A two-person amateur team needs a heavyweight combat robot of the ramming kind. It wins by driving hard, hitting opponents and pushing them into hazards. A powered weapon at the nose adds damage. Bouts are held indoors on a steel plate floor with raised seams, and opponents will turn the machine over, so it must fight on whichever way it lands.

Event rules require that:
- a marshal can isolate all power by hand, whichever way up it lies;
- drive and weapon stop when the radio signal is lost;
- the weapon is mechanically locked whenever people handle the machine.

The team already owns a three-channel 40 MHz radio set and 36 V charging gear, and both must be used. Repairs are made in the pits with hand tools.

This is a middle-priced machine: good bought parts are acceptable, special tooling is not. The maker is a small fabrication workshop with manual machines. It can send out for flat blanks, but has no money for dies or moulds.

| Item | Target or limit |
|---|---|
| Quantity | 1 a year |
| Mass, ready to fight | 100 kg at most (class rule) |
| Length × width | 1,100 × 850 mm at most |
| Driving speed | 14 km/h at least |
| Push, at a tyre grip of 0.9 | 750 N at least |
| Weapon energy at full speed or charge | 1 kJ at least |
| Nose-first ram | stopped at 20 g without yielding |
| Side push from an opponent | 1,400 N without yielding |
| Bout length | 5 minutes |
| Supply | 36 V |
| Driving | either way up |
| Battery change between bouts | 20 minutes at most |

**Design reasoning**

**What a bout does to the machine**

I plan for 98.3 kg, which leaves 1.7 kg under the class limit. A 20 g stop is then 98.3 × 9.81 × 20 = 19.3 kN, or 9.6 kN on each of two points at the nose. Grip limits the push to 98.3 × 9.81 × 0.9 = 868 N, but only if every wheel is driven. With two driven wheels carrying 60% of the weight it falls to 521 N, which misses the target. So all four are driven.

**Fighting upside down**

A self-righting arm needs its own actuator and leaves the robot helpless while it works. I let the tyres stand proud instead. They are 260 mm kart tyres with their axles at 130 mm, midway in a 208 mm frame. The main panels clear the floor by 20 mm either way up. The two sides run at different speeds to steer, so there is no steering gear.

**Choosing the weapon**

A drum across the nose is tempting, but one 400 mm wide with the disc's 26 mm steel wall would weigh about 52 kg. A single vertical disc, 230 × 45 mm, fits in a slot between the front rails. The complete disc has an inertia of about 0.06 kg m², so at 2,000 rpm it stores ½ × 0.06 × 209² = 1.3 kJ. Most of its mass sits in a C45 ring. An aluminium plate on one side and an aluminium pulley on the other each hold a bearing.

I take a bite as 20 kN. The pulley's bearing lies nearer the ring's middle and takes 14.5 kN of it, against a static rating of 44 kN. The fixed 25 mm shaft is hardened and tempered 42CrMo4 with a 12.5 mm bore. Between clamp centres 118 mm apart it sees 477 N m on 1,438 mm³, or 332 MPa. Each of the two teeth sits in a pocket whose 10 mm end wall takes the blow, so its screws need not.

A chain to the disc would pass each blow back to the motor. A link V-belt can slip, and it can be parted and threaded round the motor's cradle. The cradle slides on four M8 bolts to set the tension.

**Frame and armour**

The frame is mainly 25.4 mm square steel tube, sawn and MIG welded. A box of machined plate would put far more work on manual machines. Most walls are 1.2 or 1.5 mm. The posts that carry the disc are S355 with 2.5 mm walls, and the nose struts are 2 mm S355. Each front spike stands in line with a side rail. At a nut hole that rail has 107 mm² left, so 9.6 kN gives 90 MPa.

Such thin walls hold at most one and a half turns of an M6 thread, so sleeve nuts are welded right through the tubes. The armour is 6 mm polycarbonate, routed first and then used as the template for drilling the welded frame. Weld distortion therefore doesn't spoil the fit.

Against a flat wall the disc's teeth strike first, because they reach 22 mm beyond the spikes. About 9.9 kN then goes into one shaft post. Its bolts lie 57.6 mm from the post's ends, so the nut holes see 9.9 / 2 × 57.6 = 285 N m. If the welded nuts carry nothing, the bare tube has 576 mm³ there and would see 495 MPa. A 20 × 6 mm steel strip welded down the back of each post raises that to 1,146 mm³, so the stress is 249 MPa. The two strips weigh 0.3 kg.

Steel side bars stand outside the side panels. Posts behind the panels, up to 275 mm apart, pass a push into the rails. As a beam over that span, a bar sees 96 N m from 1,400 N, which is less than 50 MPa in its full section even at a nut hole. A front corner post taking all of the push sees 95 MPa at its own nut hole.

**From 5,800 rpm to the floor**

Each side has one 750 W, 24 V brushed motor run at 36 V. A single chain stage would need a 168-tooth sprocket beside the 11-tooth one. That is 509 mm across, nearly twice the tyre. I use two stages: a 19:68 gear pair, then an 11:47 chain that drives both wheels, 15.3:1 in all. At a loaded wheel speed of 327 rpm the robot does 16 km/h.

The full push needs 868 × 0.13 / 2 = 56 N m a side. The drive gives 28 N m rated and 88 N m peak, so a full push is a short overload. Peak motor torque puts 6.8 × 3.58 / 0.0169 = 1.4 kN in the chain.

The gears are case-hardened 16MnCr5. The larger gear's shaft runs in self-aligning bearings, because it sits in two welded plates that won't be perfectly in line. Two track rollers in slots wrap the chain round the small sprocket and tension it. The wheels turn on 6205 bearings round fixed 7075 axles, each held by one M12 bolt.

**Power, stopping and wiring**

Three 12 V, 14 Ah sealed batteries in series give 36 V. At 20 g upside down they load their hold-down bar with 3 × 5.7 × 196 = 3.4 kN. The bar is 15.9 mm square aluminium and sees 158 MPa.

Two removable power links sit in series, one facing up and one down, each under a hand hole in the armour. Pulling either cuts everything. A failsafe board between receiver and controllers drops all three channels when the signal stops. A 10 mm pin through the belt guard and a frame lug locks the disc in any of six holes.

The main cables are 16 mm², behind a 200 A fuse, and the motor leads are 10 mm². Clips hold the long runs to the rails and the hold-down bar, and grommets protect the receiver's leads where they pass a plate.

**How one machine gets made**

With one robot a year, no piece earns tooling. Flat metal plates are laser-cut, round pieces are turned and the radio box is printed. Motors, chain, belt, bearings, wheels and all the electrics but the failsafe board are bought.

The frame is welded, drilled and fitted with nuts. The strips are then welded on behind the shaft posts' nuts, and the frame is painted. The weapon motor and the radio box go in next, then the gears, drive motors, wheels and chains. The disc and belt follow, then the other electrics, spikes and armour. The links are drawn before the batteries are wired, and pushed home last.

For a battery change, four screws free the lid, two the hold-down bar and six the battery leads. Two cable ties on the bar are cut as well. The middle battery lifts out first, and the outer two slide inward from under their lugs. A wheel change is slow, because armour must come off and the chain must be parted. That is the price of keeping the wheels inside the frame.

**Check against the brief**

- Quantity: met; nothing needs tooling.
- Mass: to be tested. The estimate is 98.3 kg, but cable, weld metal and paint could use up all the 1.7 kg left. It must be weighed before anything else is added.
- Size: met, at 997 × 754 mm over spikes, disc teeth and side bars.
- Speed: met, at 16 km/h.
- Push: met, at 868 N in bursts. Motor heating at 36 V is to be tested.
- Weapon energy: met, at 1.3 kJ.
- Ram: met by calculation, at 90 MPa in an S235 side rail (yield 235 MPa) when the spikes strike, and at 249 MPa in an S355 shaft post (yield 355 MPa) when the disc's teeth meet a flat wall.
- Side push: met on the bars' full section, at 95 MPa in the worst post, also S235. A push on a bar's thin, tapered end is to be tested.
- Five minutes: to be tested. If half the capacity is usable at this rate, 7 Ah allows a mean of 84 A.
- Supply and radio: met, with three 12 V batteries and a 40 MHz receiver. The team has yet to confirm that its charging gear suits sealed lead-acid batteries.
- Either way up: met on a flat floor, but narrowly. With the tyres sunk about 2 mm under load, the nose feet clear it by 3 mm either way up. They are 15 mm high, because 17 mm would leave only 1 mm. Raised seams will touch them, so they are bevelled, and crossing those is to be tested. The disc's teeth meet a seam before the feet do and clear the floor by only 4 mm, so the seams are to be crossed with the disc turning as well. The organisers must first give the seams' height: above 4 mm the teeth would strike them and must be shortened.
- Isolation and weapon lock: met. Signal-loss stop: to be tested with the wheels raised. It is open for the weapon, because the disc has no brake and coasts. Its run-down must be timed, and a brake added unless the organisers allow that time.
- Battery change: to be tested.
- Pit repairs: met for bolted and screwed parts, which need only hand tools. Pressed bearings and welded tubes need more. So spare hubs, gear shaft housings and a disc plate and pulley must be packed with their bearings fitted, and bolt-on splints for broken frame tubes are still to be designed.
- Cost: not costed.

Two weak spots remain. The nose struts are estimated at 275 MPa in a bite that only the axles support, still to be tested. The rear spikes are for pushing; a 20 g reverse ram would bend their posts. Before it rams backwards, those must be built like the shaft posts, in 2.5 mm S355 with a strip.

design.py (build123d, millimetres) builds the pieces and their assembly, and ends with product, the parts list, where each made piece names the folder of its shop programs. Its other words: bodies: what moves as one, the first standing still; joins: how the copies of a body hold; joints: a tree, each at 0 in the pose drawn; couples: gears, screws, belts and cables; rolls: how it runs on the floor; cables: drawn only; order: each copy with the way it comes from, and how far; show: about six seconds of the product at work; along: threaded on before the wire is fixed; yearly: how many are made in a year; spec: the ratings, loads, sizes and flows of such a product; drives: what moves each axis; tolerances: datums, sizes and fits that matter, by piece. Part 1 of 4:

FILE: design.py
"""A heavyweight combat robot: X forward, Y to its left, Z up."""

from functools import cache
from itertools import pairwise
from math import acos, asin, atan2, cos, degrees, dist, pi, radians, sin, tan

from build123d import *


# ---- Frame
MID = 130  # height of the axles; the robot is alike above and below it
FRAME_H, FRAME_W = 208, 666
TUBE, TUBE_R = 25.4, 3
HEAVY_WALL, STRUT_WALL, WALL, LIGHT_WALL = 2.5, 2, 1.5, 1.2
FRONT, REAR, KNEE, SLOPE = 392, -428, -330, 25  # the rear is bevelled from the knee back
INNER_Y = 134
CROSS_REAR, CROSS_MID, CROSS_FRONT = -91, 62, 198
CROSS_REAR_LOW = -111  # set back to clear the gear
SIDE_POST_X = (125, -140)  # ahead of the drive and behind it
NOSE_RIGHT, NOSE_LEFT = -33, 90.3  # where the front rails end beside the disc
STRUT_RIGHT, STRUT_LEFT = (-69, 20), (103, -2)  # y at the front rail, angle in plan
BRACE_ANGLE = 37
WEB_HOLE, WEB_HOLES = 34, (48, 3)  # in the webs that tie the shaft posts to the nose struts and inner rails
SPARE_HOLE, RAIL_SPARES_X, CENTRE_SPARE_Y, PLATE_SPARE = 5, (95, 134), 79, (-69, 69)  # open holes in the rails and motor plates
NUT_D = {6: 10, 8: 12.7, 12: 17.8}  # captive sleeve nuts, by thread
NUT_HOLE = {6: 10.1, 8: 12.8, 12: 18}
CLEAR = {4: 4.5, 5: 5.5, 6: 6.6, 8: 9, 12: 13}
THREAD_PITCH = {4: 0.7, 5: 0.8, 6: 1, 8: 1.25, 12: 1.75}
TAP_DRILL = {4: 3.3, 5: 4.2, 6: 5, 8: 6.8, 12: 10.2}
SINK = {6: 13.44, 8: 17.92}  # ISO 10642 heads
WASHER_6, WASHER_8, WASHER_12 = 1.6, 1.6, 2.5
HEAVY_PLATE, PLATE, LIGHT_PLATE, SHEET = 6.35, 4.76, 3.04, 1.52
POST_STRIP = (20, 6)  # width and thickness of the flat bar behind each shaft post
EDGE_BREAK = 0.3  # on cut edges that a hand meets, where the piece is too large to tumble

TOP, BOTTOM = MID + FRAME_H / 2, MID - FRAME_H / 2
RAIL_Z, GAP_Z = (FRAME_H - TUBE) / 2, FRAME_H / 2 - TUBE  # from the mid-plane to a rail's centre and to its inner face
SIDE_Y, FRONT_X, REAR_X, NOSE_X = (FRAME_W - TUBE) / 2, FRONT - TUBE / 2, REAR + TUBE / 2, FRONT - TUBE
CORE_Y, BAY_IN, BAY_OUT = INNER_Y - TUBE / 2, INNER_Y + TUBE / 2, SIDE_Y - TUBE / 2
BAY, BAY_Y = BAY_OUT - BAY_IN, (BAY_OUT + BAY_IN) / 2
KNEE_X = KNEE + TUBE / 2 * tan(radians(SLOPE / 2))
SLOPE_L = (KNEE_X - REAR_X) / cos(radians(SLOPE))
HEEL_Z = RAIL_Z - SLOPE_L * sin(radians(SLOPE))
REAR_Z = FRAME_H / 2 - (KNEE - REAR) * tan(radians(SLOPE))  # half the height of the rear face
STRUT_L = NOSE_X - CROSS_FRONT - TUBE / 2

# ---- Armour and where its screws go
ARMOUR, ARMOUR_HOLE = 6, 7  # the routed panels are the templates through which the welded frame is drilled for its nuts
SIDE_RAIL_TOP_X, SIDE_RAIL_SIDE_X = (-282, -19, 186), (-120, 320, 354)
NOSE_SCREW_X, FOOT_X, BAY_SCREW_X, LID_SCREW_X = 355, 297, 195, (-195, -167)
FRONT_TOP_Y, FRONT_FACE_Y, NOSE_FACE_Y, CORNER_SCREW_Z = 291, 200, 90, 52
CROSS_REAR_Y, CROSS_MID_Y, CENTRE_SCREW_Y = 258, 165, 55
SLOPE_SCREWS = (25, 75)  # along the slope from the knee
PANEL_REAR = -325
WINDOW_Y, FRONT_WINDOW_X, REAR_WINDOW_X = (151, 288), (134, 318), -157
SLOT_X, SLOT_Y, SLOT_R = 288, (-28, 47), 24
HATCH_X = 49
LID_X, LID_W, LID_RIM = (-320, 89), 293, 3
SKIN_SCREWS = ((-307, 112), (-46, 87))
SLOPE_PANEL = (104, 310)
HUB_NOTCH = (74, 90)  # in the right front panel: y of its edge, height
REAR_PANEL_W = 604
SIDE_SHEET_X, SIDE_SHEET_H, FILM = (-228, 310), 80, 0.5
FOOT_D, FOOT_H, FOOT_Y, FOOT_PIN = 50, 15, 121, 7  # the feet run 3 clear on loaded tyres, and land just before the teeth would
FOOT_BEVEL, FOOT_SINK, FOOT_PIN_SINK = (4, 2.5), 15, 17
SPIKE_W, SPIKE_BASE, SPIKE_TIP, FRONT_SPIKE_L, REAR_SPIKE_L = 31.75, 16, 1.2, 70, 85
SPIKE_THREAD, SPIKE_PILOT, SPIKE_STUD_L = 22, 27, 40
BAR_W, BAR_H, BAR_X, BAR_FULL_X, BAR_TOE_X, BAR_TOE = 38.1, 50.8, (-436, 400), (-296, 241), 352, 4
BAR_SCREW_X, BAR_END_HOLE, BAR_CAP_GAP = (-235, -39, 157), 16, 5
BAR_LIP_W = 40  # of a toe's inner edge, between the flanks
GUARD_PATH = ((393.7, 102, 97, 130), (407, 92, 92.3, 127), (446, 30, 78, 86))  # x, z from the mid-plane, y from, y to
AERIAL_AT, AERIAL_L, AERIAL_LEAN, AERIAL_STUD = 62, 520, 6, 16

# ---- Wheels: 10 x 4.5-5 kart rain tyres
AXLE_X = (226, -249)
TYRE_Y, TYRE_R, TYRE_W, TYRE_WALL = 221, MID, 122, 6
RIM_R, RIM_W, RIM_LIP, RIM_T = 63.5, 106, 72, 3
TREAD_BLOCKS, TREAD_DEPTH, TREAD_GROOVE, TREAD_Y = 36, 3, 2.5, (13, 36)
BIG_BEARING = (25, 52, 15, 33.6)  # 6205: bore, outside, width, inner ring
SMALL_BEARING = (17, 40, 16, 24.4)  # 2203, self-aligning, for it sits in two welded plates
AXLE_D, COLLAR_D, COLLAR_L, SLEEVE_L, FLOAT = BIG_BEARING[0], 31, 5, 6, 0.2
BEARING_PRESS, AXLE_BORE, AXLE_BOLT_L, AXLE_NUT_L, SHIM = 0.015, 12.5, 180, 15, 1
HUB_Y = (196, BAY_OUT - SLEEVE_L - FLOAT)
HUB_D, HUB_BORE, HUB_FLANGE, HUB_FLANGE_T = 60, 47, 88, 10
HUB_WAIST, HUB_COLLAR_L = 52, 20  # lightening, between the inner bearing's seat and the flange
WHEEL_PCD, WHEEL_BOLTS, RIM_WEB, SPACER_T = 76, 6, 4, 8
CHAIN_GUARD_D = 176
WHEEL_PLATE_W, WHEEL_PLATE_WAIST = 60, 40
REAR_PLATE_X, REAR_PLATE_T = (-74, 22), LIGHT_PLATE
WHEEL_PLATE_SLOT, WHEEL_PLATE_SLOTS = (44, 20), 92
WHEEL_WINDOW, WHEEL_WINDOW_PCD = 22, 108

# ---- Chain drive: ISO 606 06B-1
PITCH, CHAIN_ROLLER, CHAIN_PLATE_H, CHAIN_INSIDE, CHAIN_W = 9.525, 6.35, 8.2, 5.72, 11
CHAIN_Y, WHEEL_TEETH = 296, 47
WEAR_STRIP = (25, 22, 1.5)  # keeps a slack chain off the bay rails
CLUTCH_TEETH, TOOTH_SEAT, TOOTH_TIP, CLUTCH_TOOTH_W = 11, 3.3, 3, 5.2
TOOTH_TAPER = (1.2, 4.5)  # ISO 606 side relief, which leads the chain's plates over the sprockets' teeth: depth at the tip, and height
RIM_WEB_Y = CHAIN_Y - PLATE / 2 - 2 * SPACER_T - SHEET - RIM_WEB
MODULE, PINION_TEETH, GEAR_TEETH, BACKLASH, PRESSURE_ANGLE = 2, 19, 68, 0.1, 20
LAY, MOTOR_ANGLE = (-48, 104), 20  # x, z of the lay shaft, and the angle to the motor: the gear is 8 off the floor and the motor 8 off the tyre
GEAR_CENTRES = MODULE * (PINION_TEETH + GEAR_TEETH) / 2
MOTOR = (LAY[0] + GEAR_CENTRES * cos(radians(MOTOR_ANGLE)), LAY[1] + GEAR_CENTRES * sin(radians(MOTOR_ANGLE)))
MOTOR_PLATE_Y, SADDLE_Y, SADDLE_T = 246, 178, 1.9
MOTOR_D, MOTOR_L, MOTOR_SHAFT_D, MOTOR_SHAFT_L = 108, 140, 12, 40
MOTOR_SPIGOT, MOTOR_PCD, MOTOR_POLES = 40, 76, 50
KEY, KEY_L, KEY_AT, KEYWAY_TO = 4, 16, 28, 7.8  # DIN 6885
DRIVEN_AT, DRIVEN_L = 8, 30  # where a pinion or pulley sits on the motor shaft
PINION_HUB, PINION_W, GRUB_AT = 28, 15, 7
GEAR_Y, GEAR_W, GEAR_BORE, GEAR_PCD, GEAR_BOLTS = 272, 10, 30, 46, 6
GEAR_WINDOWS, GEAR_WINDOW_D, GEAR_WINDOW_PCD, GEAR_WEB, GEAR_RECESS = 9, 25, 90, 6, 118
LAY_SHIM_D, HOUSING_NOSE = 24, 3  # DIN 988; how far a housing stands through its plate
HOUSING_Y, SPIGOT_L = (MOTOR_PLATE_Y + PLATE + HOUSING_NOSE, BAY_OUT - HOUSING_NOSE), PLATE + HOUSING_NOSE
CLUTCH_Y = (HOUSING_Y[0] + FLOAT, HOUSING_Y[1] - FLOAT - SHIM)
CLUTCH_NECK, CLUTCH_FLANGE, CLUTCH_FLANGE_T, CLUTCH_GRUB = 22, 60, 6, 8
LAY_D, LAY_Y = SMALL_BEARING[0], (CLUTCH_Y[0] - SMALL_BEARING[2], CLUTCH_Y[1] + SHIM + SMALL_BEARING[2])
HOUSING_D, HOUSING_T, HOUSING_SPIGOT, HOUSING_PCD, HOUSING_RELIEF = 64, 12, 46, 55, 32
HOUSING_BOLTS, HOUSING_THREAD, HOUSING_ANGLE = 3, 4, 30
ROLLER_BORE, ROLLER_D, ROLLER_W, ROLLER_CHEEK = 12, 32, 15, 23  # NATR 12 track roller
ROLLER_DX, ROLLER_Z, ROLLER_SLOT = 42, 85.7, 12  # the two slots take up more than two links
PIN_HEAD, PIN_HEAD_T, PIN_L, SHOE_D, SHOE_T = 20, 3, 18.5, 25, 4
SLIPPER_X, SLIPPER_Z, SLIPPER_PITCH, SLIPPER = -23, 186.5, 42, (82, 21, 16)
SLIPPER_CBORE, SLIPPER_SPACER_D = (14, 8.5), (19, 13)
SLIPPER_SPACER_L = CHAIN_Y - SLIPPER[2] / 2 - MOTOR_PLATE_Y - PLATE

# ---- Weapon
DISC_X, DISC_Y, DISC_D, DISC_W, DISC_ANGLE = 360, -21, 230, 45, 13
DISC_BORE = 178
DISC_PLATE_D, DISC_PLATE_T, DISC_PCD, DISC_BOLTS = 214, 6, 192, 10
DISC_BOSS_D, DISC_BOSS_L = 62, 18
DISC_BEARING, DISC_PRESS, DISC_LIP = (25, 52, 23, 31.3), 0.035, 4  # BS2-2205 spherical roller, C0 44 kN against 14.5 kN in a bite; its turning ring is a P7 fit
TOOTH, TOOTH_R, TOOTH_FLOOR = (50, 20, 19.5), 6.5, 102  # length, width, height; corner radius; radius of the pocket floor
TOOTH_RELIEF = 4  # the top falls away behind the striking edge
TOOTH_SCREWS, TOOTH_CBORE = 22, (14, 11.5)  # two M8 of grade 12.9; the pocket's end wall, 10 high, takes the blow
PULLEY_D, PULLEY_W = 226, 18
PULLEY_RECESS, PULLEY_PCD, MOTOR_PULLEY_D = 199, 188, 86
BELT_W, BELT_H, BELT_LINKS, BELT_STEP = 13, 8, 46, 1.2  # a link belt of section A
GROOVE_DEPTH, LARGE_GROOVE, SMALL_GROOVE = 11.5, 38, 34  # ISO 4183, section A: depth, and the angles in the two pulleys
LOCK_D, LOCK_L, LOCK_HOLE, LOCK_PULL = 10, 80, 11, 90  # the pin that locks the disc for handling and arming
LOCK_R, LOCK_ANGLE, LOCK_HOLES, LOCK_LUG_Y, LOCK_LUG_H, CHEEK_HOLE = 70, -45, 6, 50, 26, 13
LOCK_HEAD_Y, LOCK_HEAD, LOCK_RING = 93.2, (16, 12), (28, 3)
BELT_Y = DISC_Y + DISC_W + PULLEY_W / 2
CLAMP_Y, CLAMP, CLAMP_BOLTS = 59, (22, 68, 28), 42  # depth, height and width of a half
CLAMP_SEAT = AXLE_D - 0.04  # the halves nip the shaft as their faces meet
POST_X = DISC_X - CLAMP[0] - TUBE / 2
WEAPON_MOTOR_X, WEAPON_MOTOR_Y = 153.5, BELT_Y - PULLEY_W / 2 - DRIVEN_AT  # its cradle slides 7 back and 8 forward, which takes up more than one link of the belt
CRADLE_X, CRADLE_Y, CRADLE_TUBE, CRADLE_H = 218, (-42, 54), 19.05, 150
CRADLE_BAR_Z, CRADLE_STUD_Z = 35, 65
CRUSH_TUBE = (12.7, 1.6)  # diameter and wall
EAR_X, EAR, EAR_T = 186, (24, 26), 7.94

# ---- Electrics
BATTERY, BATTERY_PITCH, BATTERY_POLE, POLE_H = (200, 77, 140), 77.8, 80, 8
FOAM, TRAY_H, PAD_H, BATTERY_POST = 5, 24, 130, 19.05
HOLD_BAR, HOLD_Y, HOLD_END, HOLD_LUG_L = 15.875, 113, 7.5, 17  # the bar that holds the batteries down: its section, screws and lugs
PACK_T, PACK_SQUEEZE = 12.7, 1.7  # the rubber under it
BATTERY_X = CROSS_REAR - TUBE / 2 - SHEET - FOAM - BATTERY[0] / 2
BATTERY_REAR, BATTERY_FRONT = (BATTERY_X + way * (BATTERY[0] / 2 + FOAM) for way in (-1, 1))  # outside the pads
BATTERY_Z = BOTTOM + SHEET + FOAM
BATTERY_TOP = BATTERY_Z + BATTERY[2]
HOLD_Z = BATTERY_TOP + PACK_T - PACK_SQUEEZE
CONTROLLER, CONTROLLER_Z, CONTROLLER_BOLTS, CUSHION = (210, 145, 60), 122, (180, 110), 2
CONTROLLER_X = CROSS_REAR + TUBE / 2 + CUSHION + LIGHT_PLATE
CONTROLLER_POLES = [(y, 18) for y in (-75, -45, -15, 15, 45, 75)]  # right motor, supply plus and minus, left motor
CONTROLLER_SOCKET, CONTROLLER_WINDOW = (88, 56), (150, 84)
DECK_X, DECK_Y, DECK_WING, DECK_T = (2, 45, 75, 124), (-114, 70), -17, 8
DECK_Z = MID + GAP_Z - DECK_T
BLOCK, BLOCK_X, BLOCK_Y = (42, 34, 17), 99, (-90, -54)
BLOCK_TAIL_X, BLOCK_TAILS, BLOCK_TAIL_L, BLOCK_PORTS, BLOCK_SCREWS = -13, 11, 14, 16, (0, 14)
LAMP, LOWER_LAMP, LAMP_D, LAMP_L = (108, -28), (86, -28), 8, 17  # one shines up and one down
CONTACTOR, CONTACTOR_AT, CONTACTOR_SCREWS, CONTACTOR_POLES, CONTACTOR_PLUG = (42, 44, 52), (24, 30), 28, (24, -38), (6, -14)
STARTER, STARTER_AT, STARTER_POLES, STARTER_PLUG = (36, 70, 100), (24, -48), (22, -50), (26, -15)  # the weapon's controller
FUSE_STUD, FUSE_STUD_L, SMALL_FUSE, SMALL_FUSE_Y = (-21, 14), 9, (30, 18, 12), -42
LUG_T, LUG_L, LUG_BARREL, POLE_BOSS, POLE_THREAD = 2, 30, 9, 4, 12  # ring terminals and the M6 poles that they sit on
CLIP, CLIP_HOLE, CLIP_LIFT = 18, 8, 7
LINK, LINK_AT, LINK_SCREWS, LINK_POLES, LINK_PLUG_H = (47, 21, 64), (-49, 88), (20, 28), 22, 41
LINK_Y, LINK_PULL = SADDLE_Y - LINK[1] / 2, 110
LINK_LOOP, LINK_HANDLE, LINK_EYE = 8, 46, (35, 39)  # the handle ends 1 under the armour's face, and its eye takes a gloved finger
HAND_HOLE, HAND_HOLE_AT = (90, 64), (-31, 184)  # over each link
RECEIVER, RECEIVER_AT = (47, 33, 20), (-48, 178)
GROMMETS, GROMMET_HOLE = ((-6, 194), (-88, 194)), 12
BOX, BOX_AT, BOX_WALL, BOX_R = (183, 48, 20), (210.5, 94, 167), 2.5, 4  # size of each half; middle of its underside
BOX_POSTS, BOX_WINDOW, BOX_WINDOW_X = (-3, 83), (68, 30), (-46, 41)
BOX_MOUTH, BOX_POST_D, BOX_PILOT, BOX_CBORE, PANE_T = (34, 20), 9, 2.3, (6, 2.8), 2
BOARD, BOARD_X, BOARD_HOLES, BOARD_LIFT = (78, 40, 1.6), -48, (70, 32), 6
BOARD_PLUGS = {"supply": (26, 8), "receiver": (-17, 5), "controller": (-26, 11), "coil": (-26, -1.5), "lamp": (-17, -8), "weapon": (19, -0.4)}
BOARD_PLUG_H = 7  # JST XH and PH; no two are alike, so each lead fits only its own socket
REGULATOR, REGULATOR_X, REGULATOR_SCREWS = (66, 34, 26), 43, (44, -8)
NEST_H, NEST_WALL, NEST_PLAY = 8, 3, 0.25  # keeps the regulator over its screw holes
SHELF_EAR, SHELF_SPACER_D, SHELF_ACCESS = (24, 7), 14, 8  # width, and reach past its screw; holes for the lid's screws
SHELF_SPACER_L = MID + GAP_Z - BOX_AT[2]

LOW = (Align.CENTER, Align.CENTER, Align.MIN)
HIGH = (Align.CENTER, Align.CENTER, Align.MAX)
SIDES, LEVELS = (-1, 1), (-1, 1)  # right, left; lower, upper
CORNERS = [(side, level) for level in LEVELS for side in SIDES]


# ---------------------------------------------------------------- shared features
def polar(radius, angle, centre=(0, 0)):
    return centre[0] + radius * cos(radians(angle)), centre[1] + radius * sin(radians(angle))


def mirrored(corners):
    """The other half of an outline that is alike on both sides of its first axis."""
    return [(a, -b, *rest) for a, b, *rest in corners[::-1]]


def eased(corners):
    """The points of an outline in which a corner (a, b, c) has a chamfer c."""
    points = []
    for before, corner, after in zip(corners[-1:] + corners, corners, corners[1:] + corners[:1]):
        if len(corner) == 2:
            points.append(corner)
            continue
        for other in (before, after):
            share = corner[2] / dist(corner[:2], other[:2])
            points.append(tuple(a + (b - a) * share for a, b in zip(corner[:2], other[:2])))
    return points


def outline(corners, plane=Plane.XY):
    """A sketch through these points; a corner (a, b, r) is rounded with r."""
    with BuildSketch() as sketch:
        with BuildLine():
            Polyline([corner[:2] for corner in corners], close=True)
        make_face()
        for a, b, radius in (corner for corner in corners if len(corner) == 3):
            fillet(sketch.vertices().sort_by_distance((a, b, 0))[0], radius)
    face = sketch.face()
    return plane * (face if face.normal_at().Z > 0 else -face)


def half_section(corners):
    """The sketch of a turned piece, from (radius, z) corners."""
    return outline(eased(corners), Plane.XZ)


def tube(span, ends=(0, 0), holes=(), size=(TUBE, TUBE), wall=WALL, trims=()):
    """Box section along X. ends: mitres, longer at +Z; holes: (x, axis, diameter), right through; trims: XZ outlines that are milled off."""
    (x0, x1), (w, h) = span, size
    lean0, lean1 = (h * tan(radians(angle)) for angle in ends)
    with BuildPart() as part:
        with BuildSketch(Plane.YZ.offset(x0 - h)):
            RectangleRounded(w, h, TUBE_R)
            RectangleRounded(w - 2 * wall, h - 2 * wall, TUBE_R - wall, mode=Mode.SUBTRACT)
        extrude(amount=x1 - x0 + 2 * h)
        extrude(outline([(x0 + lean0, -h), (x1 - lean1, -h), (x1 + lean1, h), (x0 - lean0, h)], Plane.XZ), amount=w, both=True, mode=Mode.INTERSECT)
        for trim in trims:
            extrude(outline(trim, Plane.XZ), amount=w, both=True, mode=Mode.SUBTRACT)
        for x, axis, diameter in holes:
            with Locations((x, 0, 0)):
                Cylinder(diameter / 2, w + h, rotation=(90 * (axis == "y"), 0, 0), mode=Mode.SUBTRACT)
    return part.part


def strap_legs(path, thickness, radius):
    """Each straight of a strip bent to the left along path (x, z, y from, y to): start, heading, length, and the bend after it."""
    headings = [degrees(atan2(b[1] - a[1], b[0] - a[0])) for a, b in pairwise(path)]
    bends = [0, *((b - a) % 360 for a, b in pairwise(headings)), 0]
    backs = [(radius + thickness) * tan(radians(bend / 2)) for bend in bends]
    return [(polar(backs[k], heading, path[k]), heading, dist(path[k][:2], path[k + 1][:2]) - backs[k] - backs[k + 1], bends[k + 1]) for k, heading in enumerate(headings)]


def strap(path, thickness, radius):
    """A bent strip; path is its outer face."""
    with BuildPart() as part:
        for (a, b), (start, heading, length, bend) in zip(pairwise(path), strap_legs(path, thickness, radius)):
            leg = Plane((start[0], 0, start[1])).rotated((0, -heading, 0))
            extrude(outline([(0, a[2]), (length, b[2]), (length, b[3]), (0, a[3])], leg), amount=thickness, dir=leg.z_dir)
            if bend:
                section = outline([(b[2], 0), (b[3], 0), (b[3], thickness), (b[2], thickness)], Plane.YZ.offset(length))
                revolve(leg * section, Axis(leg.from_local_coords((length, 0, radius + thickness)), (0, -1, 0)), bend)
    return part.part


def panel(sketch, sunk=(), plain=(), flip=False, thickness=ARMOUR):
    """Armour with M6 holes; the countersunk face is up, or down if flipped."""
    with BuildPart() as part:
        extrude(sketch, amount=thickness, dir=(0, 0, 1))
        if sunk:
            with Locations(*[Location((x, y, 0), (180, 0, 0)) if flip else Pos(x, y, thickness) for x, y in sunk]):
                CounterSinkHole(ARMOUR_HOLE / 2, SINK[6] / 2, depth=thickness, counter_sink_angle=90)
        for x, y, diameter in plain:
            with Locations((x, y, thickness)):
                Hole(diameter / 2)
    return part.part


def pitch_radius(teeth):
    return PITCH / 2 / sin(pi / teeth)


def sprocket_tip_radius(teeth):
    return PITCH / 2 / tan(pi / teeth) + TOOTH_TIP


def sprocket_rim(teeth, z0, z1):
    """The corners of a sprocket's rim, going toward +Z: both sides taper to the tips."""
    (side, high), tip = TOOTH_TAPER, sprocket_tip_radius(teeth)
    return [(tip - high, z0), (tip, z0 + side), (tip, z1 - side), (tip - high, z1)]


def sprocket_gap(teeth):
    """The gap on +X: a roller seat, with flanks that are struck from the next rollers."""
    radius, beyond, step, flank = pitch_radius(teeth), sprocket_tip_radius(teeth) + 0.5, 360 / teeth, PITCH - TOOTH_SEAT
    x, y = polar(TOOTH_SEAT, 90 + step / 2, (radius, 0))
    u, v = polar(beyond, step - degrees(acos((radius**2 + beyond**2 - flank**2) / (2 * radius * beyond))))
    with BuildSketch() as sketch:
        with BuildLine():
            ThreePointArc((x, -y), (radius - TOOTH_SEAT, 0), (x, y))
            RadiusArc((x, y), (u, v), -flank)
            Polyline((u, v), (beyond + 1, 0), (u, -v))
            RadiusArc((u, -v), (x, -y), -flank)
        make_face()
    return sketch.sketch


def sprocket_sketch(teeth):
    with BuildSketch() as sketch:
        Circle(sprocket_tip_radius(teeth))
        with PolarLocations(0, teeth):
            add(sprocket_gap(teeth), mode=Mode.SUBTRACT)
    return sketch.sketch


def gear_gaps(teeth):
    """The gaps between involute spur teeth; a tooth lies on +X."""
    radius = MODULE * teeth / 2
    base, root, beyond = radius * cos(radians(PRESSURE_ANGLE)), radius - 1.25 * MODULE, radius + 1.2 * MODULE

    def involute(r):
        return tan(acos(min(base / r, 1))) - acos(min(base / r, 1))

    def half(r):
        return degrees((pi * MODULE + 2 * BACKLASH) / 4 / radius - involute(radius) + involute(r))

    flank = [polar(r, half(r)) for r in (max(base, root), (max(base, root) + radius) / 2, radius, (radius + beyond) / 2, beyond)]
    with BuildSketch() as sketch:
        with BuildLine():
            ThreePointArc(*flank[:3])
            ThreePointArc(*flank[2:])
            if base > root:
                Line(polar(root, half(root)), flank[0])
            mirror(about=Plane.XZ)
            RadiusArc(polar(root, half(root)), polar(root, -half(root)), root)
            Line(flank[-1], polar(beyond, -half(beyond)))
        make_face()
    return [Rot(0, 0, (k + 0.5) * 360 / teeth) * sketch.face() for k in range(teeth)]


def v_groove(radius, angle):
    """The corners of the belt's groove in a pulley's rim, going toward +Z."""
    middle, floor = PULLEY_W / 2, BELT_W / 2 - GROOVE_DEPTH * tan(radians(angle / 2))
    return [(radius, middle - BELT_W / 2), (radius - GROOVE_DEPTH, middle - floor), (radius - GROOVE_DEPTH, middle + floor), (radius, middle + BELT_W / 2)]


# ---------------------------------------------------------------- frame tubes
def nut_holes(places, axis, thread=6):
    return [(x, axis, NUT_HOLE[thread]) for x in places]


SLOPE_HOLES = [KNEE_X - KNEE - along for along in SLOPE_SCREWS]
STRUT_SPAN = (-STRUT_L / cos(radians(STRUT_RIGHT[1])), 0)
SCARF_X = -(CORE_Y + STRUT_RIGHT[0]) / sin(radians(STRUT_RIGHT[1]))  # where the right strut's centre line meets the inner rail
SCARF_RUN = 0.6 * TUBE / tan(radians(STRUT_RIGHT[1]))
BAR_FACE, BAR_TOE_Z, BAR_FLOOR_Z = BAR_W / 2, BAR_TOE - BAR_W / 2, LIGHT_WALL - BAR_W / 2
BAR_REAR_TAPER = [(BAR_X[0], BAR_TOE_Z), (BAR_FULL_X[0], BAR_FACE)]
BAR_FRONT_TAPER = [(BAR_FULL_X[1], BAR_FACE), (BAR_TOE_X, BAR_TOE_Z), (BAR_X[1], BAR_TOE_Z)]
BAR_OUTLINE = [(BAR_X[0], -BAR_FACE), *BAR_REAR_TAPER, *BAR_FRONT_TAPER, (BAR_X[1], -BAR_FACE)]
TUBES = {
    "Side rail": dict(span=(KNEE_X, NOSE_X), ends=(SLOPE / 2, 0), holes=nut_holes(SIDE_RAIL_TOP_X, "z") + nut_holes(SIDE_RAIL_SIDE_X, "y")),
    "Inner rail": dict(wall=LIGHT_WALL, span=(KNEE_X, NOSE_X), ends=(SLOPE / 2, 0), holes=nut_holes((*LID_SCREW_X, BAY_SCREW_X, FOOT_X, NOSE_SCREW_X), "z") + [(x, "y", SPARE_HOLE) for x in RAIL_SPARES_X]),
    "Outer slope": dict(wall=LIGHT_WALL, span=(-SLOPE_L, 0), ends=(45 - SLOPE / 2, SLOPE / 2), holes=nut_holes(SLOPE_HOLES[1:], "y")),
    "Inner slope": dict(wall=LIGHT_WALL, span=(-SLOPE_L, 0), ends=(45 - SLOPE / 2, SLOPE / 2), holes=nut_holes(SLOPE_HOLES, "z")),
    "Outer rear post": dict(span=(-HEEL_Z, HEEL_Z), ends=(45 - SLOPE / 2,) * 2, holes=nut_holes([0], "z", 12)),
    "Inner rear post": dict(wall=LIGHT_WALL, span=(-HEEL_Z, HEEL_Z), ends=(45 - SLOPE / 2,) * 2),
    "Right front rail": dict(span=(0, BAY_OUT + NOSE_RIGHT), holes=nut_holes([BAY_OUT - FRONT_TOP_Y], "z") + nut_holes([BAY_OUT - FRONT_FACE_Y, BAY_OUT - NOSE_FACE_Y], "y")),
    "Left front rail": dict(span=(0, BAY_OUT - NOSE_LEFT), holes=nut_holes([BAY_OUT - FRONT_TOP_Y], "z") + nut_holes([BAY_OUT - FRONT_FACE_Y], "y")),
    "Corner post": dict(span=(-GAP_Z, GAP_Z), holes=nut_holes((-CORNER_SCREW_Z, CORNER_SCREW_Z), "z") + nut_holes([0], "y", 8)),
    "Inner post": dict(span=(-GAP_Z, GAP_Z)),
    "Side post": dict(wall=LIGHT_WALL, span=(-GAP_Z, GAP_Z)),  # backs the side bar, so that a side hit goes into the rails and not into the drive
    "Shaft post": dict(wall=HEAVY_WALL, span=(-GAP_Z, GAP_Z), holes=nut_holes((-CLAMP_BOLTS / 2, CLAMP_BOLTS / 2), "z", 12)),
    "Front brace": dict(wall=LIGHT_WALL, span=(-BAY / 2 / cos(radians(BRACE_ANGLE)), BAY / 2 / cos(radians(BRACE_ANGLE))), ends=(-BRACE_ANGLE, BRACE_ANGLE)),
    "Tail rail": dict(wall=LIGHT_WALL, span=(-BAY / 2, BAY / 2), holes=nut_holes([0], "y")),
    "Rear bay rail": dict(wall=LIGHT_WALL, span=(-BAY / 2, BAY / 2), holes=nut_holes([CROSS_REAR_Y - BAY_Y], "z")),
    "Front bay rail": dict(wall=LIGHT_WALL, span=(-BAY / 2, BAY / 2), holes=nut_holes([CROSS_MID_Y - BAY_Y], "z")),
    "Centre rail": dict(wall=LIGHT_WALL, span=(-CORE_Y, CORE_Y), holes=nut_holes((-CENTRE_SCREW_Y, CENTRE_SCREW_Y), "z") + [(CENTRE_SPARE_Y, "z", SPARE_HOLE)]),
    "Right nose strut": dict(wall=STRUT_WALL, span=STRUT_SPAN, ends=(-STRUT_RIGHT[1], STRUT_RIGHT[1]), trims=[[(SCARF_X + SCARF_RUN, -0.6 * TUBE), (SCARF_X - SCARF_RUN, 0.6 * TUBE), (SCARF_X - SCARF_RUN, -0.6 * TUBE)]]),
    "Left nose strut": dict(wall=STRUT_WALL, span=(-STRUT_L / cos(radians(STRUT_LEFT[1])), 0), ends=(-STRUT_LEFT[1], STRUT_LEFT[1])),
    "Battery post": dict(wall=LIGHT_WALL, span=(-GAP_Z, GAP_Z), size=(BATTERY_POST, BATTERY_POST)),  # these and the bar stop 17 kg of batteries in a ram or a side hit
    "Battery bar": dict(wall=LIGHT_WALL, span=(-CORE_Y - BATTERY_POST, CORE_Y + BATTERY_POST)),
    "Cradle post": dict(span=(-CRADLE_H / 2, CRADLE_H / 2), size=(CRADLE_TUBE, CRADLE_TUBE), holes=[(way * CRADLE_STUD_Z, "z", NUT_HOLE[8]) for way in SIDES]),
    "Cradle bar": dict(wall=LIGHT_WALL, span=(CRADLE_Y[0] + CRADLE_TUBE / 2, CRADLE_Y[1] - CRADLE_TUBE / 2), size=(CRADLE_TUBE, CRADLE_TUBE)),
    "Side bar": dict(
        span=BAR_X, size=(BAR_H, BAR_W), wall=LIGHT_WALL, holes=nut_holes(BAR_SCREW_X, "z", 8) + [(FRONT_X, "z", CLEAR[8])],
        trims=[[*BAR_REAR_TAPER, (BAR_X[0], BAR_FACE)], [*BAR_FRONT_TAPER, (BAR_X[1], BAR_FACE)]]),
}


def make_side_rail():
    return tube(**TUBES["Side rail"])


def make_inner_rail():
    return tube(**TUBES["Inner rail"])


def make_outer_slope():
    return tube(**TUBES["Outer slope"])


def make_inner_slope():
    return tube(**TUBES["Inner slope"])


def make_outer_rear_post():
    return tube(**TUBES["Outer rear post"])


def make_inner_rear_post():
    return tube(**TUBES["Inner rear post"])


def make_right_front_rail():
    return tube(**TUBES["Right front rail"])


def make_left_front_rail():
    return tube(**TUBES["Left front rail"])


def make_corner_post():
    return tube(**TUBES["Corner post"])


def make_inner_post():
    return tube(**TUBES["Inner post"])


def make_side_post():
    return tube(**TUBES["Side post"])


def make_shaft_post():
    return tube(**TUBES["Shaft post"])


def make_front_brace():
    return tube(**TUBES["Front brace"])


def make_tail_rail():
    return tube(**TUBES["Tail rail"])


def make_rear_bay_rail():
    return tube(**TUBES["Rear bay rail"])


def make_front_bay_rail():
    return tube(**TUBES["Front bay rail"])


def make_centre_rail():
    return tube(**TUBES["Centre rail"])


def make_right_nose_strut():
    return tube(**TUBES["Right nose strut"])


def make_left_nose_strut():
    return tube(**TUBES["Left nose strut"])


def make_battery_post():
    return tube(**TUBES["Battery post"])


def make_battery_bar():
    return tube(**TUBES["Battery bar"])


def make_cradle_post():
    return tube(**TUBES["Cradle post"])


def make_cradle_bar():
    return tube(**TUBES["Cradle bar"])


def make_side_bar():
    """The cut edges are broken along both flanks and across both toes, outside and inside."""
    with BuildPart() as part:
        extrude(outline(BAR_OUTLINE, Plane.XZ), amount=BAR_H / 2, both=True)
        chamfer(part.faces().filter_by(Plane.XZ).edges() + part.edges().filter_by(Axis.Y).group_by(Axis.Z)[0], EDGE_BREAK)
        add(tube(**TUBES["Side bar"]), mode=Mode.INTERSECT)
        for x, way in zip(BAR_X, SIDES):
            lip = outline([(x, BAR_FLOOR_Z), (x, BAR_FLOOR_Z - EDGE_BREAK), (x - way * EDGE_BREAK, BAR_FLOOR_Z)], Plane.XZ)
            extrude(lip, amount=BAR_LIP_W / 2, both=True, mode=Mode.SUBTRACT)
    return part.part


def make_corner_block():
    """Solid, and tapped for a spike's stud"""
    with BuildPart() as part:
        Box(TUBE, TUBE, TUBE)
        Hole(12 / 2)
    return part.part


def tube_cap(size):
    with BuildPart() as part:
        with BuildSketch():
            RectangleRounded(size, size, TUBE_R)
        extrude(amount=SHEET)
    return part.part


def make_rail_cap():
    return tube_cap(TUBE)


def make_post_cap():
    return tube_cap(CRADLE_TUBE)


def make_crush_tube():
    with BuildPart() as part:
        Cylinder(CRUSH_TUBE[0] / 2, CRADLE_TUBE)
        Hole(CRUSH_TUBE[0] / 2 - CRUSH_TUBE[1])
    return part.part


# ---------------------------------------------------------------- frame plates; upright ones are drawn in x and z from the mid-plane
LAY_XZ, MOTOR_XZ = (LAY[0], LAY[1] - MID), (MOTOR[0], MOTOR[1] - MID)
HOUSING_SCREWS = [polar(HOUSING_PCD / 2, HOUSING_ANGLE + 360 / HOUSING_BOLTS * k, LAY_XZ) for k in range(HOUSING_BOLTS)]
MOTOR_SCREWS = [polar(MOTOR_PCD / 2, MOTOR_ANGLE + turn, MOTOR_XZ) for turn in (90, 270)]
SLIPPER_SCREWS = [(SLIPPER_X + way * SLIPPER_PITCH / 2, SLIPPER_Z - MID) for way in (-1, 1)]
ROLLERS = [(LAY[0] + way * ROLLER_DX, ROLLER_Z) for way in (-1, 1)]
LINK_BOLTS = [(LINK_AT[0] + way * LINK_SCREWS[0] / 2, side * (MID - LINK_AT[1] - LINK_SCREWS[1])) for side in SIDES for way in (-1, 1)]  # the right link's, then the left's
BAY_PLATE_REAR = [(CROSS_REAR - 11, GAP_Z), (CROSS_REAR - 11, -40, 20), (CROSS_REAR_LOW - 6, -GAP_Z)]
BAY_PLATE = [*BAY_PLATE_REAR, (CROSS_MID + 10, -GAP_Z), (CROSS_MID + 24, -40, 20), (CROSS_MID + 24, 50, 20), (CROSS_MID + 10, GAP_Z)]
MOTOR_PLATE_WINDOW = [(-12, -66, 8), (64, -66, 8), (64, -44, 8), (36, -44, 8), (24, -26, 8), (-12, -26, 8)]  # lightening
SADDLE_WINDOW = [(-98, -66, 10), (0, -66, 10), (-24, -28, 10), (-92, -28, 10)]


def wheel_plate(hole):
    end, waist = WHEEL_PLATE_W / 2, WHEEL_PLATE_WAIST / 2
    edge = [(-waist, GAP_Z / 2, 40), (-end, GAP_Z), (end, GAP_Z), (waist, GAP_Z / 2, 40)]
    with BuildPart() as part:
        extrude(outline(edge + mirrored(edge)), amount=PLATE)
        Hole(hole / 2)
        with BuildSketch():
            with GridLocations(0, WHEEL_PLATE_SLOTS, 1, 2):
                SlotOverall(*WHEEL_PLATE_SLOT, rotation=90)
        extrude(amount=PLATE, mode=Mode.SUBTRACT)
    return part.part


def make_inner_wheel_plate():
    return wheel_plate(NUT_HOLE[12])


def make_front_wheel_plate():
    return wheel_plate(CLEAR[12])


def make_rear_wheel_plate():
    x0, x1 = REAR_PLATE_X
    with BuildPart() as part:
        extrude(outline([(x0, -GAP_Z), (x1, -GAP_Z), (x1, GAP_Z), (x0, GAP_Z)]), amount=REAR_PLATE_T)
        Hole(CLEAR[12] / 2)
        extrude(outline([(x0 + 12, -66, 8), (-22, -66, 8), (-22, 10, 8), (x0 + 12, 10, 8)]), amount=REAR_PLATE_T, mode=Mode.SUBTRACT)  # lightening
    return part.part


def make_motor_plate():
    with BuildPart() as part:
        extrude(outline(BAY_PLATE), amount=PLATE)
        for places, diameter in (([MOTOR_XZ], MOTOR_SPIGOT + 0.2), ([LAY_XZ], HOUSING_SPIGOT + 0.2), (MOTOR_SCREWS, CLEAR[6]), (HOUSING_SCREWS, HOUSING_THREAD), (SLIPPER_SCREWS, CLEAR[8]), ([PLATE_SPARE], SPARE_HOLE)):
            with Locations(*places):
                Hole(diameter / 2)
        extrude(outline(MOTOR_PLATE_WINDOW), amount=PLATE, mode=Mode.SUBTRACT)
    return part.part


def make_gear_plate():
    """Carries the outer lay shaft bearing and the tension rollers; it is welded in line with the motor plate on a dummy shaft"""
    front = ROLLERS[1][0] + 18
    with BuildPart() as part:
        extrude(outline([*BAY_PLATE_REAR, (front, -GAP_Z), (front, GAP_Z)]), amount=PLATE)
        for places, diameter in (([LAY_XZ], HOUSING_SPIGOT + 0.2), (HOUSING_SCREWS, HOUSING_THREAD)):
            with Locations(*places):
                Hole(diameter / 2)
        with BuildSketch():
            with Locations(*[(x, z - MID) for x, z in ROLLERS]):
                SlotCenterToCenter(ROLLER_SLOT, CLEAR[8], rotation=90)
            with Locations(((front + BAY_PLATE_REAR[0][0]) / 2 + 3, 42)):  # the key for the slipper passes here
                RectangleRounded(front - BAY_PLATE_REAR[0][0] - 18, 54, 8)
        extrude(amount=PLATE, mode=Mode.SUBTRACT)
    return part.part


def make_motor_saddle():
    with BuildPart() as part:
        extrude(outline([(x - 8 * (x > CROSS_MID + 10), *rest) for x, *rest in BAY_PLATE]), amount=SADDLE_T)
        with Locations(MOTOR_XZ):
            Hole(MOTOR_D / 2 + 0.5)
        with Locations(*LINK_BOLTS):
            Hole(CLEAR[5] / 2)
        with Locations(*[(x, z - MID) for x, z in GROMMETS]):
            Hole(GROMMET_HOLE / 2)
        extrude(outline(SADDLE_WINDOW), amount=SADDLE_T, mode=Mode.SUBTRACT)
    return part.part


def strut_edge(strut, x, hand):
    """The point at x on a nose strut's left (1) or right (-1) face."""
    y, angle = strut
    return x, y + (x - NOSE_X) * tan(radians(angle)) + hand * TUBE / 2 / cos(radians(angle))


def make_right_gusset():
    with BuildPart() as part:
        extrude(outline([strut_edge(STRUT_RIGHT, 286, 1), strut_edge(STRUT_RIGHT, NOSE_X, 1), (NOSE_X, NOSE_RIGHT), (322, NOSE_RIGHT, 45)]), amount=LIGHT_PLATE)
    return part.part


def make_left_gusset():
    edge = CLAMP_Y - TUBE / 2 - 1
    with BuildPart() as part:
        extrude(outline([strut_edge(STRUT_LEFT, 306, -1), (306, edge, 10), (NOSE_X, edge, 20), strut_edge(STRUT_LEFT, NOSE_X, -1)]), amount=LIGHT_PLATE)
    return part.part


def make_post_web():
    """A bulkhead from a shaft post to the inner rails, so that they share a bite with the nose struts"""
    width = INNER_Y - CLAMP_Y - TUBE / 2
    with BuildPart() as part:
        Box(width, 2 * GAP_Z, LIGHT_PLATE, align=(Align.MIN, Align.CENTER, Align.CENTER))
        with Locations((width / 2, 0)), GridLocations(0, WEB_HOLES[0], 1, WEB_HOLES[1]):
            Hole(WEB_HOLE / 2)
    return part.part


def make_post_strip():
    """Stiffens a shaft post where its nut holes weaken it, for a ram that the disc's teeth take"""
    with BuildPart() as part:
        Box(2 * GAP_Z, *POST_STRIP, align=HIGH)
    return part.part


LOCK_AT = polar(LOCK_R, LOCK_ANGLE, (DISC_X, MID))


def make_lock_lug():
    """Reaches forward from the left shaft post; the locking pin rests in it and in the guard's cheek"""
    rear, half = POST_X + TUBE / 2 - LOCK_AT[0], LOCK_LUG_H / 2
    with BuildPart() as part:
        extrude(outline([(rear, -half), (half, -half, 10), (half, half, 10), (rear, half)]), amount=LIGHT_PLATE)
        Hole(LOCK_HOLE / 2)
    return part.part


def make_battery_lug():
    """Stands inward from a battery post, tapped for the hold-down bar"""
    root, half = CORE_Y - HOLD_Y, BATTERY_POST / 2
    with BuildPart() as part:
        extrude(outline([(root, -half), (root, half), (root - HOLD_LUG_L, half, 5), (root - HOLD_LUG_L, -half, 5)]), amount=EAR_T)
        Hole(6 / 2)
    return part.part


def make_cradle_lug():
    (width, height), top = EAR, GAP_Z - CRADLE_STUD_Z
    with BuildPart() as part:
        extrude(outline([(-width / 2, top), (-width / 2, top - height, 8), (width / 2, top - height, 8), (width / 2, top)]), amount=EAR_T)
        Hole(8 / 2)
    return part.part


def make_cradle_plate():
    reach, half = CRADLE_X - CRADLE_TUBE / 2 - WEAPON_MOTOR_X, MOTOR_PCD / 2 + 12
    with BuildPart() as part:
        extrude(outline([(reach, -half), (reach, half), (-34, half, 25), (-34, -half, 25)]), amount=HEAVY_PLATE)
        Hole((MOTOR_SPIGOT + 0.2) / 2)
        with Locations((0, MOTOR_PCD / 2, HEAVY_PLATE), (0, -MOTOR_PCD / 2, HEAVY_PLATE)):
            CounterSinkHole(CLEAR[6] / 2, SINK[6] / 2, counter_sink_angle=90)
    return part.part


REGULATOR_BOLTS = [(REGULATOR_X + way * REGULATOR_SCREWS[0] / 2, REGULATOR_SCREWS[1]) for way in (-1, 1)]


SHELF_BOLTS = [(x - BOX_AT[0], INNER_Y - BOX_AT[1]) for x in (BAY_SCREW_X, FOOT_X)]
SHELF_SPACER = [(CLEAR[6] / 2, 0), (SHELF_SPACER_D / 2, 0, 0.5), (SHELF_SPACER_D / 2, SHELF_SPACER_L, 0.5), (CLEAR[6] / 2, SHELF_SPACER_L)]


def make_radio_shelf():
    """Hangs from two sleeve nuts of the inner rail; let down on its leads, it frees the box's lid, whose screws pass through it"""
    (rear, y), (front, _), half, side = *SHELF_BOLTS, SHELF_EAR[0] / 2, BOX[1] / 2
    tip = y + SHELF_EAR[1]
    with BuildPart() as part:
        extrude(outline([
            (rear - half, -side, 5), (front + half, -side, 5), (front + half, tip, 5), (front - half, tip, 5), (front - half, side, 5),
            (rear + half, side, 5), (rear + half, tip, 5), (rear - half, tip, 5)]), amount=LIGHT_PLATE)
        for places, diameter in ((REGULATOR_BOLTS, CLEAR[4]), (SHELF_BOLTS, CLEAR[6]), ([(x, 0) for x in BOX_POSTS], SHELF_ACCESS)):
            with Locations(*places):
                Hole(diameter / 2)
    return part.part


def make_shelf_spacer():
    with BuildPart() as part:
        revolve(half_section(SHELF_SPACER), Axis.Z)
    return part.part


TRAY_X = BATTERY[0] / 2 + FOAM + SHEET
GUARD_STRAP = [(x - FRONT, -z, y0, y1) for x, z, y0, y1 in GUARD_PATH] + [(x - FRONT, z, y0, y1) for x, z, y0, y1 in GUARD_PATH[::-1]]
GUARD_SKEW = degrees(atan2(GUARD_PATH[2][2] - GUARD_PATH[0][2], GUARD_PATH[2][0] - GUARD_PATH[0][0]))
FRONT_TAPER = degrees(atan2(BAR_TOE_Z - BAR_FACE, BAR_TOE_X - BAR_FULL_X[1]))
REAR_TAPER = degrees(atan2(BAR_FACE - BAR_TOE_Z, BAR_FULL_X[0] - BAR_X[0]))
STRAPS = {
    "Battery tray": dict(path=[(x, z, -CORE_Y, CORE_Y) for x, z in ((-TRAY_X, TRAY_H), (-TRAY_X, 0), (TRAY_X, 0), (TRAY_X, TRAY_H))], thickness=SHEET, radius=2),
    "Pulley guard": dict(path=GUARD_STRAP, thickness=LIGHT_PLATE, radius=3.5),
    "Front bar cap": dict(path=[(x, z, -BAR_H / 2, BAR_H / 2) for x, z in (polar(BAR_CAP_GAP, FRONT_TAPER, BAR_FRONT_TAPER[0]), *BAR_FRONT_TAPER[1:])], thickness=SHEET, radius=2.5),
}
TRAY_HOLE, TRAY_HOLES = 46, [(x, y) for x in (-62, 0, 62) for y in (-84, -28, 28, 84)]


def make_battery_tray():
    with BuildPart() as part:
        add(strap(**STRAPS["Battery tray"]))
        with Locations(*TRAY_HOLES):
            Hole(TRAY_HOLE / 2, depth=FOAM)
    return part.part


def make_pulley_guard():
    return strap(**STRAPS["Pulley guard"])


def make_guard_cheek():
    edge = [((x - GUARD_PATH[0][0]) / cos(radians(GUARD_SKEW)), z - 1) for x, z, *_ in GUARD_PATH]
    with BuildPart() as part:
        extrude(outline(edge + mirrored(edge)), amount=SHEET)
        with Locations(((LOCK_AT[0] - GUARD_PATH[0][0]) / cos(radians(GUARD_SKEW)) + SHEET / 2, LOCK_AT[1] - MID)):  # for the locking pin
            Hole(CHEEK_HOLE / 2)
    return part.part


def make_front_bar_cap():
    with BuildPart() as part:
        add(strap(**STRAPS["Front bar cap"]))
        with Locations((FRONT_X, 0, BAR_TOE_Z)):
            Hole(BAR_END_HOLE / 2, depth=2 * SHEET)
    return part.part

def make_rear_bar_cap():
    with BuildPart() as part:
        Box(dist(*BAR_REAR_TAPER) - BAR_CAP_GAP, BAR_H, SHEET, align=(Align.MIN, Align.CENTER, Align.MIN))
    return part.part


def spike(length):
    with BuildPart() as part:
        Box(SPIKE_W, SPIKE_W, SPIKE_BASE, align=LOW)
        with BuildSketch(Plane.XY.offset(SPIKE_BASE)):
            Rectangle(SPIKE_W, SPIKE_W)
        with BuildSketch(Plane.XY.offset(length)):
            Rectangle(SPIKE_TIP, SPIKE_TIP)
        loft()
        Cylinder(12 / 2, SPIKE_THREAD, align=LOW, mode=Mode.SUBTRACT)
        Cylinder(TAP_DRILL[12] / 2, SPIKE_PILOT, align=LOW, mode=Mode.SUBTRACT)
    return part.part


def make_front_spike():
    return spike(FRONT_SPIKE_L)


def make_rear_spike():
    return spike(REAR_SPIKE_L)


# ---------------------------------------------------------------- armour
def both_sides(points):
    return [(x, side * y, *rest) for x, y, *rest in points for side in SIDES]


COMMON_SCREWS = both_sides([*((x, SIDE_Y) for x in SIDE_RAIL_TOP_X), (FRONT_X, FRONT_TOP_Y), (NOSE_SCREW_X, INNER_Y), (CROSS_MID, CROSS_MID_Y)]) + [(BAY_SCREW_X, -INNER_Y), (CROSS_FRONT, CENTRE_SCREW_Y)]
TOP_SCREWS = COMMON_SCREWS + both_sides([(CROSS_REAR, CROSS_REAR_Y)])
BOTTOM_SCREWS = COMMON_SCREWS + both_sides([(CROSS_REAR_LOW, CROSS_REAR_Y), (LID_SCREW_X[0], INNER_Y), (CROSS_MID, CENTRE_SCREW_Y)])
FOOT_HOLES = both_sides([(FOOT_X, y, ARMOUR_HOLE) for y in (INNER_Y, FOOT_Y - FOOT_PIN)])
LID_SCREWS = both_sides([(x, INNER_Y) for x in LID_SCREW_X])
LID_HOLES = [(x, y, ARMOUR_HOLE) for x, y in LID_SCREWS + both_sides(SKIN_SCREWS)]
SLOPE_SIDE_SCREW = polar(SLOPE_HOLES[1], SLOPE, (KNEE_X, RAIL_Z))
SIDE_SCREWS = both_sides([*((x, RAIL_Z) for x in SIDE_RAIL_SIDE_X), SLOPE_SIDE_SCREW])
LEFT_FRONT_SCREWS = both_sides([(FRONT_FACE_Y, RAIL_Z), (SIDE_Y, CORNER_SCREW_Z)])
RIGHT_FRONT_SCREWS = LEFT_FRONT_SCREWS + both_sides([(NOSE_FACE_Y, RAIL_Z)])
REAR_SCREWS = both_sides([(y, REAR_Z - TUBE / 2) for y in (-BAY_Y, -CENTRE_SCREW_Y, CENTRE_SCREW_Y, BAY_Y)])
SLOPE_PANEL_SCREWS = both_sides([(-along, INNER_Y) for along in SLOPE_SCREWS])
CUTTER_R = 3.5  # inside corners of the routed panels


def skin_sketch(hatch):
    """The outline of the top and bottom panels: open behind the rear tyres, with the slot for the disc."""
    half, (y0, y1), r = FRAME_W / 2, WINDOW_Y, CUTTER_R
    rear = [(PANEL_REAR, half, 2), (PANEL_REAR, y1, 2), (REAR_WINDOW_X, y1, r), (REAR_WINDOW_X, y0, r), (PANEL_REAR, y0, 2)]
    if hatch:
        rear += [(PANEL_REAR, CORE_Y, 2), (HATCH_X, CORE_Y, 10)]
    front = [(FRONT, -half, 2), (FRONT, SLOT_Y[0], 2), (SLOT_X, SLOT_Y[0], SLOT_R), (SLOT_X, SLOT_Y[1], SLOT_R), (FRONT, SLOT_Y[1], 2), (FRONT, half, 2)]
    with BuildSketch() as sketch:
        add(outline(front + rear + mirrored(rear)))
        with Locations((sum(FRONT_WINDOW_X) / 2, 0)), GridLocations(0, y0 + y1, 1, 2):
            RectangleRounded(FRONT_WINDOW_X[1] - FRONT_WINDOW_X[0], y1 - y0, r, mode=Mode.SUBTRACT)
        with Locations((HAND_HOLE_AT[0], -HAND_HOLE_AT[1] if hatch else HAND_HOLE_AT[1])):  # the right link is pulled through the top, the left through the bottom
            RectangleRounded(*HAND_HOLE, 12, mode=Mode.SUBTRACT)
    return sketch.sketch


def make_top_panel():
    return panel(skin_sketch(True), TOP_SCREWS, FOOT_HOLES + [(x, y, ARMOUR_HOLE) for x, y in LID_SCREWS])


def make_bottom_panel():
    return panel(skin_sketch(False), BOTTOM_SCREWS, FOOT_HOLES, flip=True)


def make_side_panel():
    high = FRAME_H / 2 + ARMOUR
    heel = high - (PANEL_REAR - REAR) * tan(radians(SLOPE))
    edge = [(FRONT, high, 2), (PANEL_REAR, high, 10), (REAR, heel - 2, 4)]
    return panel(outline(edge + mirrored(edge)), SIDE_SCREWS, [(x, 0, CLEAR[8]) for x in (*BAR_SCREW_X, FRONT_X)])


def front_panel(inner, screws, notch):
    """Drawn in the distance from the middle and the height; its outer corners clear the spikes."""
    high, spike_y, spike_z = FRAME_H / 2, SIDE_Y - SPIKE_W / 2 - 2, RAIL_Z - SPIKE_W / 2 - 2
    edge = [(FRAME_W / 2, spike_z, 2), (spike_y, spike_z, CUTTER_R), (spike_y, high, 2), (inner, high, 2)]
    if notch:
        edge += [(inner, HUB_NOTCH[1] / 2, 2), (HUB_NOTCH[0], HUB_NOTCH[1] / 2, CUTTER_R)]
    return panel(outline(edge + mirrored(edge)), screws)


def make_right_front_panel():
    return front_panel(-NOSE_RIGHT, RIGHT_FRONT_SCREWS, True)


def make_left_front_panel():
    return front_panel(GUARD_PATH[0][3] + 4, LEFT_FRONT_SCREWS, False)


def make_rear_panel():
    with BuildSketch() as sketch:
        RectangleRounded(REAR_PANEL_W, 2 * REAR_Z, 3)
    return panel(sketch.sketch, REAR_SCREWS)


def make_slope_panel():
    """The upper one's middle hole takes the aerial; the lower one's drains the hull"""
    with BuildSketch() as sketch:
        RectangleRounded(*SLOPE_PANEL, 3, align=(Align.MAX, Align.CENTER))
    return panel(sketch.sketch, SLOPE_PANEL_SCREWS, [(-AERIAL_AT, 0, ARMOUR_HOLE)])


def make_lid_panel():
    with BuildSketch() as sketch:
        with Locations((sum(LID_X) / 2, 0)):
            RectangleRounded(LID_X[1] - LID_X[0] + 2 * LID_RIM, LID_W + 2 * LID_RIM, 3)
    return panel(sketch.sketch, plain=LID_HOLES)


def make_lid_skin():
    with BuildPart() as part:
        with BuildSketch():
            with Locations((sum(LID_X) / 2, 0)):
                RectangleRounded(LID_X[1] - LID_X[0], LID_W, 2)
            with Locations(*[hole[:2] for hole in LID_HOLES]):
                Circle(ARMOUR_HOLE / 2, mode=Mode.SUBTRACT)
        extrude(amount=SHEET)
        chamfer(part.faces().sort_by(Axis.Z)[-1].outer_wire().edges(), EDGE_BREAK)
    return part.part


def make_side_sheet():
    """Its origin is the panel screw that it clears."""
    with BuildPart() as part:
        with BuildSketch():
            with Locations((sum(SIDE_SHEET_X) / 2 - SIDE_RAIL_SIDE_X[0], BAR_H / 2 + 1 + SIDE_SHEET_H / 2 - RAIL_Z)):
                RectangleRounded(SIDE_SHEET_X[1] - SIDE_SHEET_X[0], SIDE_SHEET_H, 1)
            Circle(SINK[6] / 2 + 1, mode=Mode.SUBTRACT)
        extrude(amount=FILM)
    return part.part


FOOT = [(0, 0), (FOOT_D / 2, 0, 0.5), (FOOT_D / 2, FOOT_H - FOOT_BEVEL[1]), (FOOT_D / 2 - FOOT_BEVEL[0], FOOT_H), (0, FOOT_H)]
FOOT_SCREW_X = INNER_Y - FOOT_Y


def make_foot():
    """Bevelled, to ride over the floor's seams. One screw holds it to the rail; the other is threaded into the foot, and its tip pegs it in the panel."""
    with BuildPart() as part:
        revolve(half_section(FOOT), Axis.Z)
        with Locations((FOOT_SCREW_X, 0, FOOT_H)):
            CounterSinkHole(CLEAR[6] / 2, FOOT_SINK / 2, counter_sink_angle=90)
        with Locations((-FOOT_PIN, 0, FOOT_H)):
            CounterSinkHole(6 / 2, FOOT_PIN_SINK / 2, counter_sink_angle=90)
    return part.part


# ---------------------------------------------------------------- wheels; z runs outward
SEAT_R, SEAT_L, SMALL_SEAT_R = (BIG_BEARING[1] - BEARING_PRESS) / 2, BIG_BEARING[2], (SMALL_BEARING[1] - BEARING_PRESS) / 2
HUB_L, FLANGE_Z, AXLE_L, COLLAR_Z = HUB_Y[1] - HUB_Y[0], RIM_WEB_Y - HUB_Y[0], BAY - SHIM, HUB_Y[0] - BAY_IN - SHIM
HUB = [
    (SEAT_R, 0, 0.5), (HUB_D / 2, 0, 0.5), (HUB_D / 2, HUB_COLLAR_L), (HUB_WAIST / 2, HUB_COLLAR_L),
    (HUB_WAIST / 2, FLANGE_Z - HUB_FLANGE_T), (HUB_FLANGE / 2, FLANGE_Z - HUB_FLANGE_T, 0.5),
    (HUB_FLANGE / 2, FLANGE_Z, 0.5), (HUB_D / 2, FLANGE_Z), (HUB_D / 2, HUB_L, 1), (SEAT_R, HUB_L, 0.5),
    (SEAT_R, HUB_L - SEAT_L), (HUB_BORE / 2, HUB_L - SEAT_L), (HUB_BORE / 2, SEAT_L), (SEAT_R, SEAT_L)]
AXLE = [
    (AXLE_BORE / 2, 0, 1), (AXLE_D / 2, 0, 1), (AXLE_D / 2, COLLAR_Z - COLLAR_L), (COLLAR_D / 2, COLLAR_Z - COLLAR_L, 0.5),
    (COLLAR_D / 2, COLLAR_Z, 0.5), (AXLE_D / 2, COLLAR_Z), (AXLE_D / 2, AXLE_L, 1), (AXLE_BORE / 2, AXLE_L, 1)]
SLEEVE = [(AXLE_D / 2 + 0.05, 0, 0.5), (COLLAR_D / 2, 0, 0.3), (COLLAR_D / 2, SLEEVE_L, 0.3), (AXLE_D / 2 + 0.05, SLEEVE_L, 0.5)]
SPACER = [(HUB_D / 2 + 0.15, 0, 0.6), (HUB_FLANGE / 2, 0, 0.5), (HUB_FLANGE / 2, SPACER_T, 0.5), (HUB_D / 2 + 0.15, SPACER_T, 0.6)]
WHEEL_SPROCKET = [(0, 0), *sprocket_rim(WHEEL_TEETH, 0, PLATE), (0, PLATE)]


def make_hub():
    with BuildPart() as part:
        revolve(half_section(HUB), Axis.Z)
        with Locations((0, 0, FLANGE_Z - HUB_FLANGE_T / 2)), PolarLocations(WHEEL_PCD / 2, WHEEL_BOLTS):
            Cylinder(6 / 2, HUB_FLANGE_T, mode=Mode.SUBTRACT)
    return part.part


def make_axle():
    with BuildPart() as part:
        revolve(half_section(AXLE), Axis.Z)
    return part.part


def make_axle_sleeve():
    with BuildPart() as part:
        revolve(half_section(SLEEVE), Axis.Z)
    return part.part


def make_wheel_spacer():
    with BuildPart() as part:
        revolve(half_section(SPACER), Axis.Z)
        with PolarLocations(WHEEL_PCD / 2, WHEEL_BOLTS):
            Hole(CLEAR[6] / 2)
    return part.part
